A van's sliding door hangs on three roller units. We need the lower one, as a replacement for vans whose unit has worn or bent. It bolts to the door's lower front corner, carries part of the door's weight along the sill, and keeps the door in line sideways. Garages fit it with the door propped up, and reach only the bolt heads, from above.

Near its front end the track bends inward, but the door itself does not turn. The unit must follow the bend both ways without scraping or jamming. It must also end the door's opening travel against a rubber buffer in the sill.

It is a middle-priced spare, made by a producer of pressed and moulded vehicle parts. The volume pays for dies and moulds, but the shop does not run high-strength strip.

**Fixed by the van (track straight, heights above its floor)**

| Interface | Size |
|---|---|
| Door bracket | flat underside at 14.7 mm; two M8 bolts 78 mm apart, 88 and 139 mm outboard of the floor track's centre line |
| Guide channel, open downward | 18 mm wide, walls from 31 mm up, roof at 37 mm; centred 1 mm inboard of the floor track |
| Buffer face, door open | 14 mm forward of the inner bolt; 12 to 29 mm outboard of the centre line; 5 to 12 mm high |
| Track's inward bend | 30° |

**Targets**

| Need | Target |
|---|---|
| Yearly volume | 30,000 |
| Door weight carried | 250 N in use; 500 N once without lasting bend |
| Sideways shove | 300 N |
| Knock on the buffer | 600 N |
| Clearance over the floor, except what rolls on it | at least 1.5 mm |
| Running roller upright | within 1° |
| Mass | at most 0.5 kg |
| Service | ten years, road water, -30 to +80 °C, no greasing |

---

**Following the bend**

The door keeps its direction while the track turns 30° under it. A roller fixed to the door would slide sideways sin 30° = 0.5 mm for every millimetre it travels in the bend. A single trailing castor would steer itself one way, but this door runs both ways and the castor would try to flip. So I put the load roller on a carriage that swivels on an upright pin, and steer it with two guide rollers in the channel, 47.4 mm apart. They have to swivel too: fixed to the door, that pair would need 47.4 × sin 30° = 23.7 mm of sideways room, and the channel offers 1 mm.

**Getting in under the bracket**

The bracket's underside is at 14.7 mm, so a flat arm bolted beneath it arrives low. I choose a 26 mm load roller, which stands higher than the arm, so the pivot can't sit on the roller's centre line. It goes 35 mm outboard. That distance holds the arm's 10.8 mm eye, 3.4 mm of clearance, the axle's 1.8 mm rivet head, a 6 mm web, a 10 mm collar and half the 6 mm bearing. From the pivot the arm runs back to the bolts at 42° to the straight track.

The carriage could be one plate with the pin standing in it. At 500 N the pin's root would then take 500 × 35 = 17,500 N mm, which is about 350 MPa in an 8 mm pin. I use a fork instead, with one plate above the arm's eye and one below. Their mid-planes are 20.8 mm apart, so the same moment becomes a pair of 840 N forces, and the pin sees about 840 × 6.5 / 49 = 110 MPa.

The fork can't be folded from one blank, because the upper plate's ears and the lower plate's wings would claim the same strip. It is two pressings of 3 mm S355 whose bent tabs lap and are welded to form the web. The upper tab is 14 mm wide and the lower 19 mm, which leaves a 2.5 mm land on each side for the fillets.

**The arm**

With the track straight, the roller stands 100 mm beyond the inner bolt. There the arm is 27.3 mm wide less an 8 mm hole. At 500 N and 7 mm thickness, bending gives 500 × 100 / (19.3 × 7² / 6) = 317 MPa. With torsion I estimate 346 MPa, against 355 for S355. A 6 mm arm would see over 430 MPa in bending alone. An 8 mm arm would push the lower plate down from 2.2 mm above the floor to 1.2 mm, under the limit. So it stays at 7 mm, with a thin margin. If the test fails, the arm can be made 5 mm wider for about 0.04 kg. That thickness also gives an M8 thread about as long as a nut's, so the fitter needs nothing beneath.

**The pivot**

A pin turning directly in the 7 mm arm would load its edges to 6 × 250 × 35 / (8 × 7²) = 134 MPa in normal use. I rivet a steel spacer into the arm, 15.5 mm long, and press a bought PTFE-lined flanged bush into each end. The bushes' working lands are 5.5 mm long and 8 mm between centres, so the pressure falls to 250 × 35 / 8 / (8 × 5.5) = 25 MPa. They run dry, and their flanges are the thrust faces.

The pin is knurled into the upper plate. Its shoulder stands on the lower one, so riveting the tail can't squeeze the fork onto the bushes. The tail is flush, which preserves the floor clearance. With friction of 0.05 the swivel drags about 0.5 N m under 250 N, so each guide roller pushes with some 11 N to turn it.

**Rollers**

The load roller is a polyamide tyre moulded round a bought 626 bearing, whose static rating is about 1 kN. The axle overhangs the web by 13 mm to the roller's middle. If its 6 mm tail takes all the bending at 500 N, that is 500 × 13 / 21.2 = 306 MPa, more than I ask of soft heading steel, so the axle is bolt steel 23MnB4. The other pins are C10C.

Each guide roller is an acetal cap on a bought 695 bearing. Half the 300 N shove is 150 N, against a static rating of about 0.4 kN. The cap is closed on top against grit and water. It is 17 mm across in the 18 mm channel, so it touches one wall at a time and rolls. At the ear the guide pin sees 150 × 5.5 / 12.3 = 67 MPa.

**Meeting the buffer**

The arm lies at 42° to the travel, so its own edge would strike the buffer askew. A separate 5 mm finger is welded on top of the arm, square to the track, and its end is bent down as a lug 13 mm wide. The lug's face is 9 mm ahead of the whole carriage, so the buffer never reaches it. At 600 N its root bends at 600 × 9 / 54 = 100 MPa; at the neck beside it I estimate a peak of about 226 MPa. The finger's shoulder also stops the carriage 33.5° from its straight position.

**Making it**

At 30,000 a year, dies pay for the arm, finger and plates. The three bent pieces have inside radii of 0.8 of their thickness, so the S355 must be of cold-forming quality. Pins, axle and spacer are cold formed from wire and zinc plated, and the plastics are moulded. The axle's hole is drilled through both tabs after welding, so that it comes out in line.

The order is:

1. Weld the finger to the arm and the two plates together on a jig; drill the axle's hole and paint both.
2. Rivet the spacer into the arm and press in the bushes.
3. Rivet guide pins and axle into the carriage, fit the bearings, with the tyre already moulded on its own, and flare the pins' hollow ends over the inner rings.
4. Slide the fork over the arm's eye, press in the pivot pin and rivet its tail.
5. Snap on the guide rollers.

**Against the brief**

- Van interfaces: met. The arm's top is at 14.7 mm; the bolts are 78 mm apart, 88 and 139 mm outboard; the 17 mm guide rollers bear on the 18 mm channel's walls from 31.5 mm up, and their tops are at 35.5 mm under the 37 mm roof. The lug faces the buffer squarely, 14 mm forward of the inner bolt, 14 to 27 mm outboard and from 5.7 mm up.
- 30° bend: met as drawn, but not yet shown with tolerances, with 3.5° left before the stop. The guide rollers' 1 mm of play can take 1.2° of that, and the other 2.3° is only 1 mm at the shoulder, so the weld fixture must place the finger closer than that. The bolts' play in the door bracket's holes uses up the same millimetre, and the two have to be added up before the fixture is made.
- 250 N in use: the arm and the pins hold at rest, with about 173 MPa in the arm against 355; the bends of the fork's plates, and fatigue from the road's jolts at the inner bolt's hole and the welds, are still to be worked out; whether the tyre keeps its shape standing loaded at 80 °C is to be tested.
- 500 N once: to be tested. The sums don't settle it: the arm has only some 3% in hand, on an estimate, and the bends of the fork's plates must still be calculated.
- 300 N shove: the guide pins and their bearings hold by the sums above; the acetal caps are to be tested at 80 °C.
- 600 N knock: to be tested at the lug's neck.
- Floor clearance: 2.2 mm unloaded. Under the door's weight the arm's bending and the pivot's play tip the carriage's nose down, so the 1.5 mm is to be tested.
- Upright within 1°: square as designed; to be measured under load on the first lot, since it depends on the bends, the weld jig, the pivot's play and how far the arm gives.
- Mass: about 0.41 kg as drawn, of which the arm is 0.24 kg; to be weighed again once the finger and arm are strong enough for a slam.
- Ten years, water and temperature: to be tested. Paint, zinc, shielded bearings and dry bushes are chosen for it, but nothing here proves the life.
- 30,000 a year: the processes suit it. Price: not costed.

I accept some weak spots, but not this one: a door slammed open at 10 km/h could hit the buffer with many times the 600 N, which would bend the lug, and the door could then run off its track onto someone. Before release, the finger, its weld and the arm must be made strong enough to stop the door in such a slam, even if they bend. So far that need is missed. The door's whole mass and the buffer's give have to be measured on the van; they set the force on the lug, for which the finger, its weld and the arm must then be sized and the two M8 bolts checked. The model doesn't have this strengthening yet. The pivot's end play is 0.3 mm nominal, but tolerances may halve it or more than double it; the door's weight takes it up in use. The swivel's drag under load is higher than I would like.

design.py (build123d, millimetres) builds the pieces and their assembly, and ends with product, the parts list, where each made piece names the folder of its shop programs. Its other words: bodies: what moves as one, the first standing still; joins: how the copies of a body hold; joints: a tree, each at 0 in the pose drawn; stops: copies that meet at the end of a range; order: each copy with the way it comes from, and how far; show: about six seconds of the product at work; stands: false if it is held, hung or bolted down; mounted: what a wall, door or bench holds; set: formed after fitting; part_of: the larger machine; in_place: wound, tied or threaded where it sits; carries: the load of its use; yearly: how many are made in a year; spec: the ratings, loads, sizes and flows of such a product.

FILE: design.py
"""Lower roller guide of a van's sliding door: an arm with a swivelling three-roller carriage."""
from math import radians, tan

from build123d import *


# Arm: the pivot is its origin
ARM_T, ARM_L = 7, 155  # thickness; pivot to outer bolt
TIP_R, EYE_R = 13.8, 10.8  # the round ends
FRONT_R, BACK_R = 850, 3500  # the long edges
BOLT_D, BOLT_SINK = 8, 8.6  # ISO 261 M8 for the door bracket's bolts, as long as an ISO 4032 nut's thread
BOLTS = [(-ARM_L, 0), (-77, -2)]
ROLL_R = 1.5  # the rounded upper edge

STOP_T, STOP_BEND_R, STOP_CORNER_R = 5, 4, 2  # stop plate
SHEET_T, BEND_R = 3, 2.5  # top and lower plates
CORNER_R, RELIEF_R = 1.5, 1.2

# Stop plate: x runs from its heel along its straight edge, square to the straight of the track
STOP_AT, STOP_ANGLE, STOP_L, STOP_W = (-47.3, 0.7), 48, 52, 17
HEEL = [(0, 0, 5), (0, -14, 12), (14.5, -21.5, 14)]  # corners: x, y, radius
WAIST, TIP = (25, -STOP_W, 6), (STOP_L, -5.5, 4)
SHOULDER = [(43.1, -STOP_W, 3), (46.5, -8.8, 6)]  # the carriage swivels up against it
LUG_W, LUG_H = 13, 14  # the lug that meets the sill's buffer, mostly
LUG_Y = -3  # its bend begins here, and the bend's radius sets its face a little further out
SCOOP_L, SCOOP_DEPTH = 6.5, 3.2  # the edge slopes in to where the lug's bend begins
LUG_FACE, SCOOP_X = LUG_Y + STOP_BEND_R + STOP_T, STOP_L - LUG_W - STOP_CORNER_R
WELD_LEG, WELD_FROM, WELD_SHORT = 5, 6, 3  # the bead runs from the straight edge to short of the waist

# Rivets
TAIL_D = 6  # riveted tails of pivot pin and axle
SET_D, SET_H = 1.4, 0.3  # a riveted head, in tail diameters
SINK = 1.2  # the pivot pin is riveted flush into a countersink, clear of the track
FLARE, FLARE_T = 0.7, 0.8  # reach and wall of a hollow end that is flared over a bearing's inner ring
EDGE, DIE_R = 0.4, 0.2  # broken edges; corners in a heading die

# Pivot
PIVOT_D, BUSH_D, BUSH_L, FLANGE_D, FLANGE_R = 8, 10, 7.5, 15, 1  # ISO 3547 flanged bush and its largest flange radius
PIVOT_PLAY, END_PLAY, PRESS = 0.05, 0.3, 0.05
TOP_HOLE_D, NECK_D = 8.2, 8.3  # the pin's neck is knurled from this size and pressed into the top plate
SPACER_D, SPACER_H = 16.5, 7
SPIGOT_D, RIM_D, RIM_H = 13, 15.5, 1.5  # the spacer passes through the arm and is riveted under it
HEAD_D, HEAD_H, HEAD_R = 13, 2.5, 0.6
FLANGE_T = (BUSH_D - PIVOT_D) / 2
FORK_GAP = RIM_H + ARM_T + SPACER_H + 2 * FLANGE_T + END_PLAY

# Carriage: y runs from the pivot toward the rollers
SWIVEL, SWING = -8.5, (-193.5, 0)
STRAIGHT, CURVE = STOP_ANGLE - 90 - SWIVEL, 30  # its swing on the straight; the track's inward bend
FLANK, APEX_Y, NOSE_R = 35, -22.5, 17.5  # the V of both plates
GUIDE_X, GUIDE_Y, EAR_W, CROOK_Y = 23.7, 36, 13, 24.5
EAR_R = 6  # the ears' ends, under the rollers
NOTCH_W, NOTCH_Y = 3, 11.8
TOP_TAB_W, LOW_TAB_W, LAP_Y = 14, 19, 19  # the two tabs lie on each other at LAP_Y
AXLE_DROP, TAB_END = 13, 6  # axle below the top face; each tab's end beyond the axle
WING_X = 26.5
WING_Y, WING_ROOT_Y = 21, 14  # back edge of the lower plate
TOP_BEND_Y, LOW_BEND_Y = LAP_Y - SHEET_T - BEND_R, LAP_Y - BEND_R
EARS = [(-GUIDE_X, GUIDE_Y), (GUIDE_X, GUIDE_Y)]

# Ball bearings: bore, outside, width, the inner ring's outside and the shields' recess
BEARING_BORE, BEARING_D, BEARING_W, INNER_D, SHIELD_D = 6, 19, 6, 10.2, 16.5  # ISO 15 size 626-2Z
SMALL_BORE, SMALL_D, SMALL_W, SMALL_INNER_D, SMALL_SHIELD_D = 5, 13, 4, 7.6, 11.2  # ISO 15 size 695-2Z
BEARING_R, SHIELD_DEPTH, SHIELD_GAP = 0.3, 0.3, 0.05

# Guide rollers: heights above the ears
GUIDE_D, GUIDE_TOP, TREAD_Z, GUIDE_R = 17, 9.5, 5.5, 0.8
SKIRT_D, SKIRT_Z = 15.5, 1
CAP_T, CAP_ROOM = 1.5, 1.2  # the roof; the room between it and the bearing
LEDGE, BEAD = 0.7, 0.25  # a ledge stands on the outer ring, and a bead snaps under it
POST_D, POST_TAIL_D = 7, 5  # the guide pin
POST_H = GUIDE_TOP - CAP_T - CAP_ROOM - SMALL_W
DRAFT = tan(radians(1))

# Load roller
TYRE_D, TYRE_W, TYRE_R = 26, 9, 1.5
LIP_D = 17.5  # the mould shuts on the outer ring's faces, outside the shields
AXLE_D, WHEEL_Y = 9.5, 35
COLLAR_L = WHEEL_Y - BEARING_W / 2 - LAP_Y - SHEET_T

# Heights above the track
AXLE_Z = TYRE_D / 2
TOP_Z = AXLE_Z + AXLE_DROP
LOW_Z = TOP_Z - FORK_GAP - 2 * SHEET_T
ARM_Z = LOW_Z + SHEET_T + FLANGE_T + RIM_H

UP, DOWN = (0, 0, 1), (0, 0, -1)
STANDING = (Align.CENTER, Align.CENTER, Align.MIN)


def rounded(corners):
    """A face from corners (x, y) or (x, y, radius)."""
    with BuildSketch() as sketch:
        with BuildLine():
            FilletPolyline([c[:2] for c in corners], radius=[c[2] if c[2:] else 0 for c in corners], close=True)
        make_face()
    return sketch.face()


def turned(corners):
    """A body of revolution about z from corners (r, z) or (r, z, radius)."""
    section = Plane.XZ * rounded(corners)
    with BuildPart() as body:
        revolve(section, Axis.Z)
    return body.part


def bent_tab(width, height):
    """A tab that leaves a sheet on z = 0 along +y and bends up to z = height."""
    outer = BEND_R + SHEET_T
    with BuildPart() as tab:
        with BuildSketch(Plane.YZ):
            with Locations((0, outer)):
                Circle(outer)
                Circle(BEND_R, mode=Mode.SUBTRACT)
            Rectangle(outer, outer, align=Align.MIN, mode=Mode.INTERSECT)
            with Locations((BEND_R, outer)):
                Rectangle(SHEET_T, height - outer, align=Align.MIN)
        extrude(amount=width / 2, both=True)
        fillet(tab.edges().filter_by(Axis.Y).group_by(Axis.Z)[-1], CORNER_R)
    return tab.part


def arm_edge(radius, side):
    """Where a long edge of that radius runs into the arm's round ends; side is 1 at the back, -1 in front."""
    to_tip, to_eye = radius + side * TIP_R, radius + side * EYE_R
    x = (to_tip**2 - to_eye**2 - ARM_L**2) / (2 * ARM_L)
    centre = Vector(x, (to_eye**2 - x**2) ** 0.5)
    return [(centre - end).normalized() * side * r + end for end, r in (((-ARM_L, 0), TIP_R), ((0, 0), EYE_R))]


def arm_outline():
    front, back = arm_edge(FRONT_R, -1), arm_edge(BACK_R, 1)
    with BuildSketch() as sketch:
        with BuildLine():
            edge = RadiusArc(*front, -FRONT_R)
            TangentArc(front[1], back[1], tangent=edge % 1)
            RadiusArc(*back, -BACK_R)
            TangentArc(front[0], back[0], tangent=-(edge % 0))
        make_face()
    return sketch.face()


def make_arm():
    with BuildPart() as arm:
        extrude(arm_outline(), ARM_T, dir=UP)
        fillet(arm.edges().group_by(Axis.Z)[-1], ROLL_R)
        with Locations(Plane.XY.offset(ARM_T)):
            Hole(SPIGOT_D / 2)
            with Locations(*BOLTS):
                CounterSinkHole(BOLT_D / 2, BOLT_SINK / 2, counter_sink_angle=90)
    return arm.part


def stop_corners(lug):
    """The stop plate's flat outline, with so much of the lug laid out, and a shallow scoop beside the lug."""
    x = STOP_L - LUG_W
    end = [(STOP_L, LUG_Y + lug), (x, LUG_Y + lug)]
    scoop = [(x, -SCOOP_DEPTH), (x - SCOOP_L / 2, -SCOOP_DEPTH), (x - SCOOP_L, 0)]
    return [*HEEL, WAIST, *SHOULDER, TIP, *[(*corner, STOP_CORNER_R) for corner in end + scoop]]


def make_stop_plate():
    """Flat as far as the scoop; beyond it, the edge is bent down as the lug."""
    inside, foot = LUG_FACE - STOP_T, STOP_T - LUG_H
    plan, scoop = Plane.XY.offset(STOP_T) * rounded(stop_corners(LUG_H)), Plane.YZ.offset(SCOOP_X)
    bend = scoop * rounded([(-STOP_W, 0), (inside, 0, STOP_BEND_R), (inside, foot), (LUG_FACE, foot),
                            (LUG_FACE, STOP_T, STOP_BEND_R + STOP_T), (-STOP_W, STOP_T)])
    with BuildPart() as plate:
        extrude(plan, STOP_T, dir=DOWN)
        split(bisect_by=scoop, keep=Keep.BOTTOM)
        extrude(bend, STOP_L - SCOOP_X, dir=scoop.z_dir)
        extrude(plan, LUG_H, dir=DOWN, mode=Mode.INTERSECT)
        fillet(plate.edges().filter_by(Axis.Y).group_by(Axis.Z)[0], STOP_CORNER_R)
    return plate.part


def make_weld_bead():
    """The MAG fillet round the stop plate's heel."""
    side = Line(HEEL[-1][:2], WAIST[:2])
    end = side @ (1 - WELD_SHORT / side.length)
    seam = FilletPolyline((WELD_FROM, 0), *[c[:2] for c in HEEL], end, radius=[c[2] for c in HEEL]).wire()
    with BuildSketch() as section:
        with BuildLine():
            Polyline((0, STOP_T), (0, 0), (WELD_LEG, 0))
            RadiusArc((0, STOP_T), (WELD_LEG, 0), WELD_LEG)
        make_face()
    first, last = [Plane(seam @ u, (seam % u).cross(Vector(UP)), -(seam % u)) * section.face() for u in (0, 1)]
    with BuildPart() as bead:
        sweep(first, seam)
        revolve(first, Axis(seam @ 0, DOWN), 90)
        revolve(last, Axis(seam @ 1, UP), 90)
    return bead.part


def vee(half_width, back):
    """A carriage plate's outline: round nose, two flanks, and the corners of its back, given for the right half."""
    half = [(half_width, APEX_Y + half_width / tan(radians(FLANK)), CORNER_R), *back]
    return [(0, APEX_Y, NOSE_R), *half, *[(-x, *rest) for x, *rest in reversed(half)]]


def top_corners(tab=0):
    """The top plate's flat outline, with so much of the tab laid out."""
    r, edge = EAR_W / 2, TOP_TAB_W / 2
    return vee(GUIDE_X + r, [
        (GUIDE_X + r, GUIDE_Y + r, EAR_R), (GUIDE_X - r, GUIDE_Y + r, EAR_R), (GUIDE_X - r, CROOK_Y, CORNER_R),
        (edge + NOTCH_W, NOTCH_Y, RELIEF_R), (edge, NOTCH_Y, RELIEF_R), (edge, TOP_BEND_Y + tab, min(tab, CORNER_R))])


def make_top_plate():
    tab = bent_tab(TOP_TAB_W, AXLE_DROP + TAB_END)
    with BuildPart() as plate:
        extrude(rounded(top_corners()), SHEET_T, dir=DOWN)
        with Locations((0, TOP_BEND_Y)):
            add(tab, rotation=(0, 180, 0))
        Hole(TOP_HOLE_D / 2)
        with Locations(*EARS):
            Hole(POST_TAIL_D / 2)
        with Locations(Location((0, LAP_Y, -AXLE_DROP), (-90, 0, 0))):
            Hole(TAIL_D / 2)
    return plate.part


def lower_corners(tab=0):
    """The lower plate's flat outline, with so much of the tab laid out."""
    edge = LOW_TAB_W / 2
    return vee(WING_X, [
        (WING_X, WING_Y, CORNER_R), (edge, WING_ROOT_Y, CORNER_R), (edge, LOW_BEND_Y + tab, min(tab, CORNER_R))])


def make_lower_plate():
    tab = bent_tab(LOW_TAB_W, AXLE_Z - LOW_Z + TAB_END)
    with BuildPart() as plate:
        extrude(rounded(lower_corners()), SHEET_T, dir=UP)
        with Locations((0, LOW_BEND_Y)):
            add(tab)
        with Locations(Rot(180, 0, 0)):
            CounterSinkHole(TAIL_D / 2, TAIL_D / 2 + SINK, counter_sink_angle=90)
        with Locations(Location((0, LAP_Y, AXLE_Z - LOW_Z), (-90, 0, 0))):
            Hole(TAIL_D / 2)
    return plate.part


def make_pivot_bush():
    """Steel strip lined with PTFE, on the flange's face too"""
    bore, seat = PIVOT_D / 2, (BUSH_D + PRESS) / 2
    return turned([(bore, 0, FLANGE_R + FLANGE_T), (FLANGE_D / 2, 0), (FLANGE_D / 2, FLANGE_T),
                   (seat, FLANGE_T, FLANGE_R), (seat, BUSH_L, EDGE), (bore, BUSH_L)])


def make_spacer():
    """The pivot's hub: its shoulder and its riveted rim grip the arm, and each end takes a bush."""
    with BuildPart() as spacer:
        with Locations((0, 0, ARM_T)):
            Cylinder(SPACER_D / 2, SPACER_H, align=STANDING)
        with Locations((0, 0, -RIM_H)):
            Cylinder(RIM_D / 2, RIM_H, align=STANDING)
        fillet(spacer.edges().filter_by(GeomType.CIRCLE), DIE_R)
        Cylinder(SPIGOT_D / 2, ARM_T, align=STANDING)
        ends = spacer.faces().sort_by(Axis.Z)
        with Locations(ends[0], ends[-1]):
            CounterSinkHole(BUSH_D / 2, BUSH_D / 2 + FLANGE_R, counter_sink_angle=90)
    return spacer.part


def riveted(d, z, way):
    """Corners of a tail of diameter d that is riveted over the face at z, from the axis outward."""
    crown = z + way * SET_H * d
    return [(0, crown), (SET_D * d / 2, crown, SET_H * d / 2), (SET_D * d / 2, z), (d / 2, z)]


def flush(d, z, way):
    """The same for a tail that is riveted into a countersink."""
    return [(0, z), (d / 2 + SINK, z), (d / 2, z - way * SINK)]


def flared(d, z):
    """The same for a hollow end that is flared over a bearing, so that the seat below doesn't swell."""
    hollow, rim, crown = d / 2 - FLARE_T, d / 2 + FLARE, z + FLARE_T
    return [(0, z), (hollow, z, DIE_R), (hollow, crown, EDGE), (rim, crown, EDGE), (rim, z), (d / 2, z)]


def pivot_pin_section(tail=flush):
    """Fast in both plates; its shoulder stands on the lower one, so that riveting leaves the end play."""
    r, neck, shoulder = (PIVOT_D - PIVOT_PLAY) / 2, NECK_D / 2, -SHEET_T - FORK_GAP
    end = tail(TAIL_D, shoulder - SHEET_T, -1)
    return [*end, (end[-1][0], shoulder), (r, shoulder, DIE_R), (r, -SHEET_T), (neck, -SHEET_T), (neck, 0),
            (HEAD_D / 2, 0, DIE_R), (HEAD_D / 2, HEAD_H, HEAD_R), (0, HEAD_H)]


def make_pivot_pin():
    return turned(pivot_pin_section())


def stud_section(root, collar_d, collar_l, end):
    """A collar between the tail that is riveted into the carriage and the seat of a bearing."""
    return [*root, (root[-1][0], 0), (collar_d / 2, 0, DIE_R), (collar_d / 2, collar_l, DIE_R),
            (end[-1][0], collar_l), *end[::-1]]


def guide_pin_section(tail=riveted, end=flared):
    return stud_section(tail(POST_TAIL_D, -SHEET_T, -1), POST_D, POST_H, end(SMALL_BORE, POST_H + SMALL_W))


def make_guide_pin():
    return turned(guide_pin_section())


def axle_section(tail=riveted, end=flared):
    return stud_section(tail(TAIL_D, -2 * SHEET_T, -1), AXLE_D, COLLAR_L, end(BEARING_BORE, COLLAR_L + BEARING_W))


def make_axle():
    return turned(axle_section())


def make_guide_roller():
    """A cap that grips its bearing's outer ring; both flanks of the bead slope, so that it strips off a plain core."""
    r, skirt, bore = GUIDE_D / 2, SKIRT_D / 2, (SMALL_D - PRESS) / 2
    waist, roof, catch = TREAD_Z - 2 * (r - skirt), GUIDE_TOP - CAP_T, POST_H + BEARING_R / 2
    outside = [(0, GUIDE_TOP), (r - (GUIDE_TOP - TREAD_Z) * DRAFT, GUIDE_TOP, GUIDE_R), (r, TREAD_Z),
               (skirt, waist, GUIDE_R), (skirt - (waist - SKIRT_Z) * DRAFT, SKIRT_Z, EDGE)]
    bead = [(bore + BEAD, SKIRT_Z), (bore - BEAD, catch - 2 * BEAD), (bore - BEAD, catch - BEAD), (bore, catch)]
    ledge = [(bore, roof - CAP_ROOM), (bore - LEDGE, roof - CAP_ROOM), (bore - LEDGE, roof, EDGE)]
    return turned([*outside, *bead, *ledge, (0, roof)])


def make_tyre():
    r, side, seat = TYRE_D / 2, TYRE_W / 2, BEARING_W / 2
    half = Plane.XZ * rounded([(BEARING_D / 2, 0), (r, 0), (r - side * DRAFT, side, TYRE_R),
                               (LIP_D / 2 + EDGE, side, EDGE), (LIP_D / 2, seat), (BEARING_D / 2, seat, BEARING_R)])
    with BuildPart() as tyre:
        revolve(half, Axis.Z)
        mirror(about=Plane.XY)
    return tyre.part


def inner_ring(bore, outside, width):
    with BuildPart() as ring:
        Cylinder(outside / 2, width, align=STANDING)
        Hole(bore / 2)
    return ring.part


def outer_ring(inner, outside, width, shield):
    """Outer ring, balls, cage and both shields are one solid"""
    with BuildPart() as ring:
        Cylinder(outside / 2, width, align=STANDING)
        fillet(ring.edges().filter_by(GeomType.CIRCLE), BEARING_R)
        with Locations(*ring.faces().filter_by(Plane.XY)):
            CounterBoreHole(inner / 2 + SHIELD_GAP, shield / 2, SHIELD_DEPTH)
    return ring.part


def make_bearing_inner_ring():
    return inner_ring(BEARING_BORE, INNER_D, BEARING_W)


def make_bearing_outer_ring():
    return outer_ring(INNER_D, BEARING_D, BEARING_W, SHIELD_D)


def make_guide_bearing_inner_ring():
    return inner_ring(SMALL_BORE, SMALL_INNER_D, SMALL_W)


def make_guide_bearing_outer_ring():
    return outer_ring(SMALL_INNER_D, SMALL_D, SMALL_W, SMALL_SHIELD_D)


def rolled(turns, swivel):
    """The joints when the load roller has made so many turns along the track."""
    guide = round(360 * turns * TYRE_D / GUIDE_D)
    return {"swivel": swivel, "load roller": 360 * turns, "left guide": guide, "right guide": guide}


CARRIAGE = Rot(0, 0, SWIVEL)
STOP = Pos(*STOP_AT, ARM_Z + ARM_T) * Rot(0, 0, STOP_ANGLE)
BUFFER = STOP * Pos(STOP_L - LUG_W / 2, LUG_FACE, (STOP_T - LUG_H - STOP_BEND_R) / 2)
WHEEL = CARRIAGE * Location((0, WHEEL_Y, AXLE_Z), (-90, 0, 0))
BEARING = WHEEL * Pos(0, 0, -BEARING_W / 2)
GUIDES = [CARRIAGE * Pos(*ear, TOP_Z) for ear in EARS]
BUSHES = [Pos(0, 0, LOW_Z + SHEET_T), Location((0, 0, TOP_Z - SHEET_T - END_PLAY), (180, 0, 0))]
OUT = WHEEL.z_axis.direction

if __name__ == "__main__":
    pivot_bush, guide_pin, guide_roller = make_pivot_bush(), make_guide_pin(), make_guide_roller()
    guide_inner, guide_outer = make_guide_bearing_inner_ring(), make_guide_bearing_outer_ring()
    assembly = Compound(children=[
        Pos(0, 0, ARM_Z) * make_arm(),  # Arm-1
        STOP * make_stop_plate(),  # Stop plate-1
        STOP * make_weld_bead(),  # Weld bead-1
        Pos(0, 0, ARM_Z) * make_spacer(),  # Spacer-1
        *[place * pivot_bush for place in BUSHES],  # Pivot bush
        CARRIAGE * Pos(0, 0, TOP_Z) * make_top_plate(),  # Top plate-1
        CARRIAGE * Pos(0, 0, LOW_Z) * make_lower_plate(),  # Lower plate-1
        CARRIAGE * Pos(0, 0, TOP_Z) * make_pivot_pin(),  # Pivot pin-1
        BEARING * Pos(0, 0, -COLLAR_L) * make_axle(),  # Axle-1
        BEARING * make_bearing_inner_ring(),  # Bearing inner ring-1
        BEARING * make_bearing_outer_ring(),  # Bearing outer ring-1
        WHEEL * make_tyre(),  # Tyre-1
        *[place * guide_pin for place in GUIDES],  # Guide pin
        *[place * Pos(0, 0, POST_H) * guide_inner for place in GUIDES],  # Guide bearing inner ring
        *[place * Pos(0, 0, POST_H) * guide_outer for place in GUIDES],  # Guide bearing outer ring
        *[place * guide_roller for place in GUIDES],  # Guide roller
    ])

product = {
    "name": "Sliding door roller guide",
    "yearly": 30000,
    "part_of": "van sliding door",
    "stands": False,
    "mounted": ["Arm-1"],
    "pieces": {
        "Arm": {"folder": "arm", "material": "structural steel S355", "finish": "black paint"},
        "Stop plate": {"folder": "stop_plate", "material": "structural steel S355", "finish": "black paint"},
        "Weld bead": {"bought": "MAG welding wire ISO 14341 G3Si1, as laid", "material": "mild steel S235", "finish": "black paint"},
        "Pivot bush": {"bought": "ISO 3547 flanged bush 8 x 10 x 7.5, PTFE lined", "material": "steel DC01", "finish": "zinc steel"},
        "Spacer": {"folder": "spacer", "material": "cold-heading steel C10C", "finish": "zinc steel", "set": True},
        "Top plate": {"folder": "top_plate", "material": "structural steel S355", "finish": "black paint"},
        "Lower plate": {"folder": "lower_plate", "material": "structural steel S355", "finish": "black paint"},
        "Pivot pin": {"folder": "pivot_pin", "material": "cold-heading steel C10C", "finish": "zinc steel", "set": True},
        "Axle": {"folder": "axle", "material": "bolt steel 23MnB4", "finish": "zinc steel", "set": True},
        "Bearing inner ring": {"bought": "BEARING 626"},
        "Bearing outer ring": {"bought": "BEARING 626"},
        "Tyre": {"folder": "tyre", "material": "PA6", "finish": "#cfcbb8 plastic"},
        "Guide pin": {"folder": "guide_pin", "material": "cold-heading steel C10C", "finish": "zinc steel", "set": True},
        "Guide bearing inner ring": {"bought": "BEARING 695"},
        "Guide bearing outer ring": {"bought": "BEARING 695"},
        "Guide roller": {"folder": "guide_roller", "material": "acetal (POM)", "finish": "white plastic"},
    },
    "bodies": {
        "arm": ["Arm-1", "Stop plate-1", "Weld bead-1", "Spacer-1", "Pivot bush-1", "Pivot bush-2"],
        "carriage": ["Top plate-1", "Lower plate-1", "Pivot pin-1", "Axle-1", "Bearing inner ring-1",
                     "Guide pin-1", "Guide pin-2", "Guide bearing inner ring-1", "Guide bearing inner ring-2"],
        "load roller": ["Bearing outer ring-1", "Tyre-1"],
        "left guide": ["Guide bearing outer ring-1", "Guide roller-1"],
        "right guide": ["Guide bearing outer ring-2", "Guide roller-2"],
    },

    "joins": [
        ["Stop plate-1", "Arm-1", "weld"],  # MAG fillet
        ["Weld bead-1", "Arm-1", "weld"],
        ["Weld bead-1", "Stop plate-1", "weld"],
        ["Spacer-1", "Arm-1", "stake"],  # over a mandrel, which keeps the bore to size and swells the spigot tight
        ["Pivot bush-1", "Spacer-1", "press"],
        ["Pivot bush-2", "Spacer-1", "press"],
        ["Top plate-1", "Lower plate-1", "weld"],  # a MAG fillet down each edge of the narrower tab, before painting
        ["Guide pin-1", "Top plate-1", "stake"],
        ["Guide pin-2", "Top plate-1", "stake"],
        ["Axle-1", "Top plate-1", "stake"],  # through both tabs
        ["Axle-1", "Bearing inner ring-1", "stake"],  # all three bearings sit on k5 seats
        ["Guide pin-1", "Guide bearing inner ring-1", "stake"],
        ["Guide pin-2", "Guide bearing inner ring-2", "stake"],
        ["Pivot pin-1", "Top plate-1", "press"],  # knurled
        ["Pivot pin-1", "Lower plate-1", "stake"],
        ["Tyre-1", "Bearing outer ring-1", "overmould"],
        ["Guide roller-1", "Guide bearing outer ring-1", "snap"],
        ["Guide roller-2", "Guide bearing outer ring-2", "snap"],
    ],
    "joints": [
        {"name": "swivel", "type": "hinge", "on": "arm", "moves": "carriage", "at": (0, 0, ARM_Z), "axis": UP, "range": SWING},
        {"name": "load roller", "type": "hinge", "on": "carriage", "moves": "load roller", "at": WHEEL.position, "axis": OUT},
        {"name": "left guide", "type": "hinge", "on": "carriage", "moves": "left guide", "at": GUIDES[0].position, "axis": UP},
        {"name": "right guide", "type": "hinge", "on": "carriage", "moves": "right guide", "at": GUIDES[1].position, "axis": UP},
    ],
    "stops": [
        {"joint": "swivel", "at": SWING[0], "between": ["Top plate-1", "Arm-1"]},
        {"joint": "swivel", "at": SWING[1], "between": ["Lower plate-1", "Stop plate-1"]},
    ],
    "order": [
        {"put": ["Arm-1"]},
        {"put": ["Stop plate-1"], "from": UP, "travel": 20},
        {"put": ["Weld bead-1"], "in_place": "poured"},  # laid molten by the torch
        {"put": ["Spacer-1"], "from": UP, "travel": 20},
        {"put": ["Pivot bush-1"], "from": DOWN, "travel": 15},
        {"put": ["Pivot bush-2"], "from": UP, "travel": 15},
        {"group": "carriage", "steps": [
            {"put": ["Top plate-1"]},
            {"put": ["Lower plate-1"], "from": DOWN, "travel": 20},  # welded on a jig that sets the fork's gap and lines up its holes
            {"put": ["Guide pin-1", "Guide pin-2"], "from": UP, "travel": 15},
            {"put": ["Axle-1"], "from": OUT, "travel": 40},
            {"put": ["Guide bearing inner ring-1", "Guide bearing outer ring-1"], "from": UP, "travel": 15},
            {"put": ["Guide bearing inner ring-2", "Guide bearing outer ring-2"], "from": UP, "travel": 15},
            {"group": "load roller", "steps": [
                {"put": ["Bearing inner ring-1", "Bearing outer ring-1"]},
                {"put": ["Tyre-1"], "from": OUT, "travel": 15}]},
            {"put": ["@load roller"], "from": OUT, "travel": 25}]},
        {"put": ["@carriage"], "from": (1, 0, 0), "travel": 60},
        {"put": ["Pivot pin-1"], "from": UP, "travel": 35},
        {"put": ["Guide roller-1", "Guide roller-2"], "from": UP, "travel": 15},
    ],
    "show": [
        {"move": rolled(-1, STRAIGHT), "seconds": 1.4},
        {"move": rolled(-4, STRAIGHT), "seconds": 1.6},
        {"move": rolled(-1, STRAIGHT), "seconds": 1.6},
        {"move": rolled(0, STRAIGHT + CURVE), "seconds": 1.4},
    ],
    "carries": [{"on": ["Tyre-1"], "newtons": 250, "way": UP}],  # this unit's share of the door
    "spec": {
        "mates": [["Arm-1", "M8"]],
        "loads": [
            {"on": "Tyre-1", "newtons": 500, "way": UP},  # proof load: twice the unit's share of the door
            {"on": "Stop plate-1", "newtons": 600, "way": -BUFFER.y_axis.direction, "at": BUFFER.position},  # the door's knock
            {"on": "Guide roller-1", "newtons": 150, "way": OUT},  # a sideways shove on the door
            {"on": "Guide roller-2", "newtons": 150, "way": OUT},
        ],
    },
}
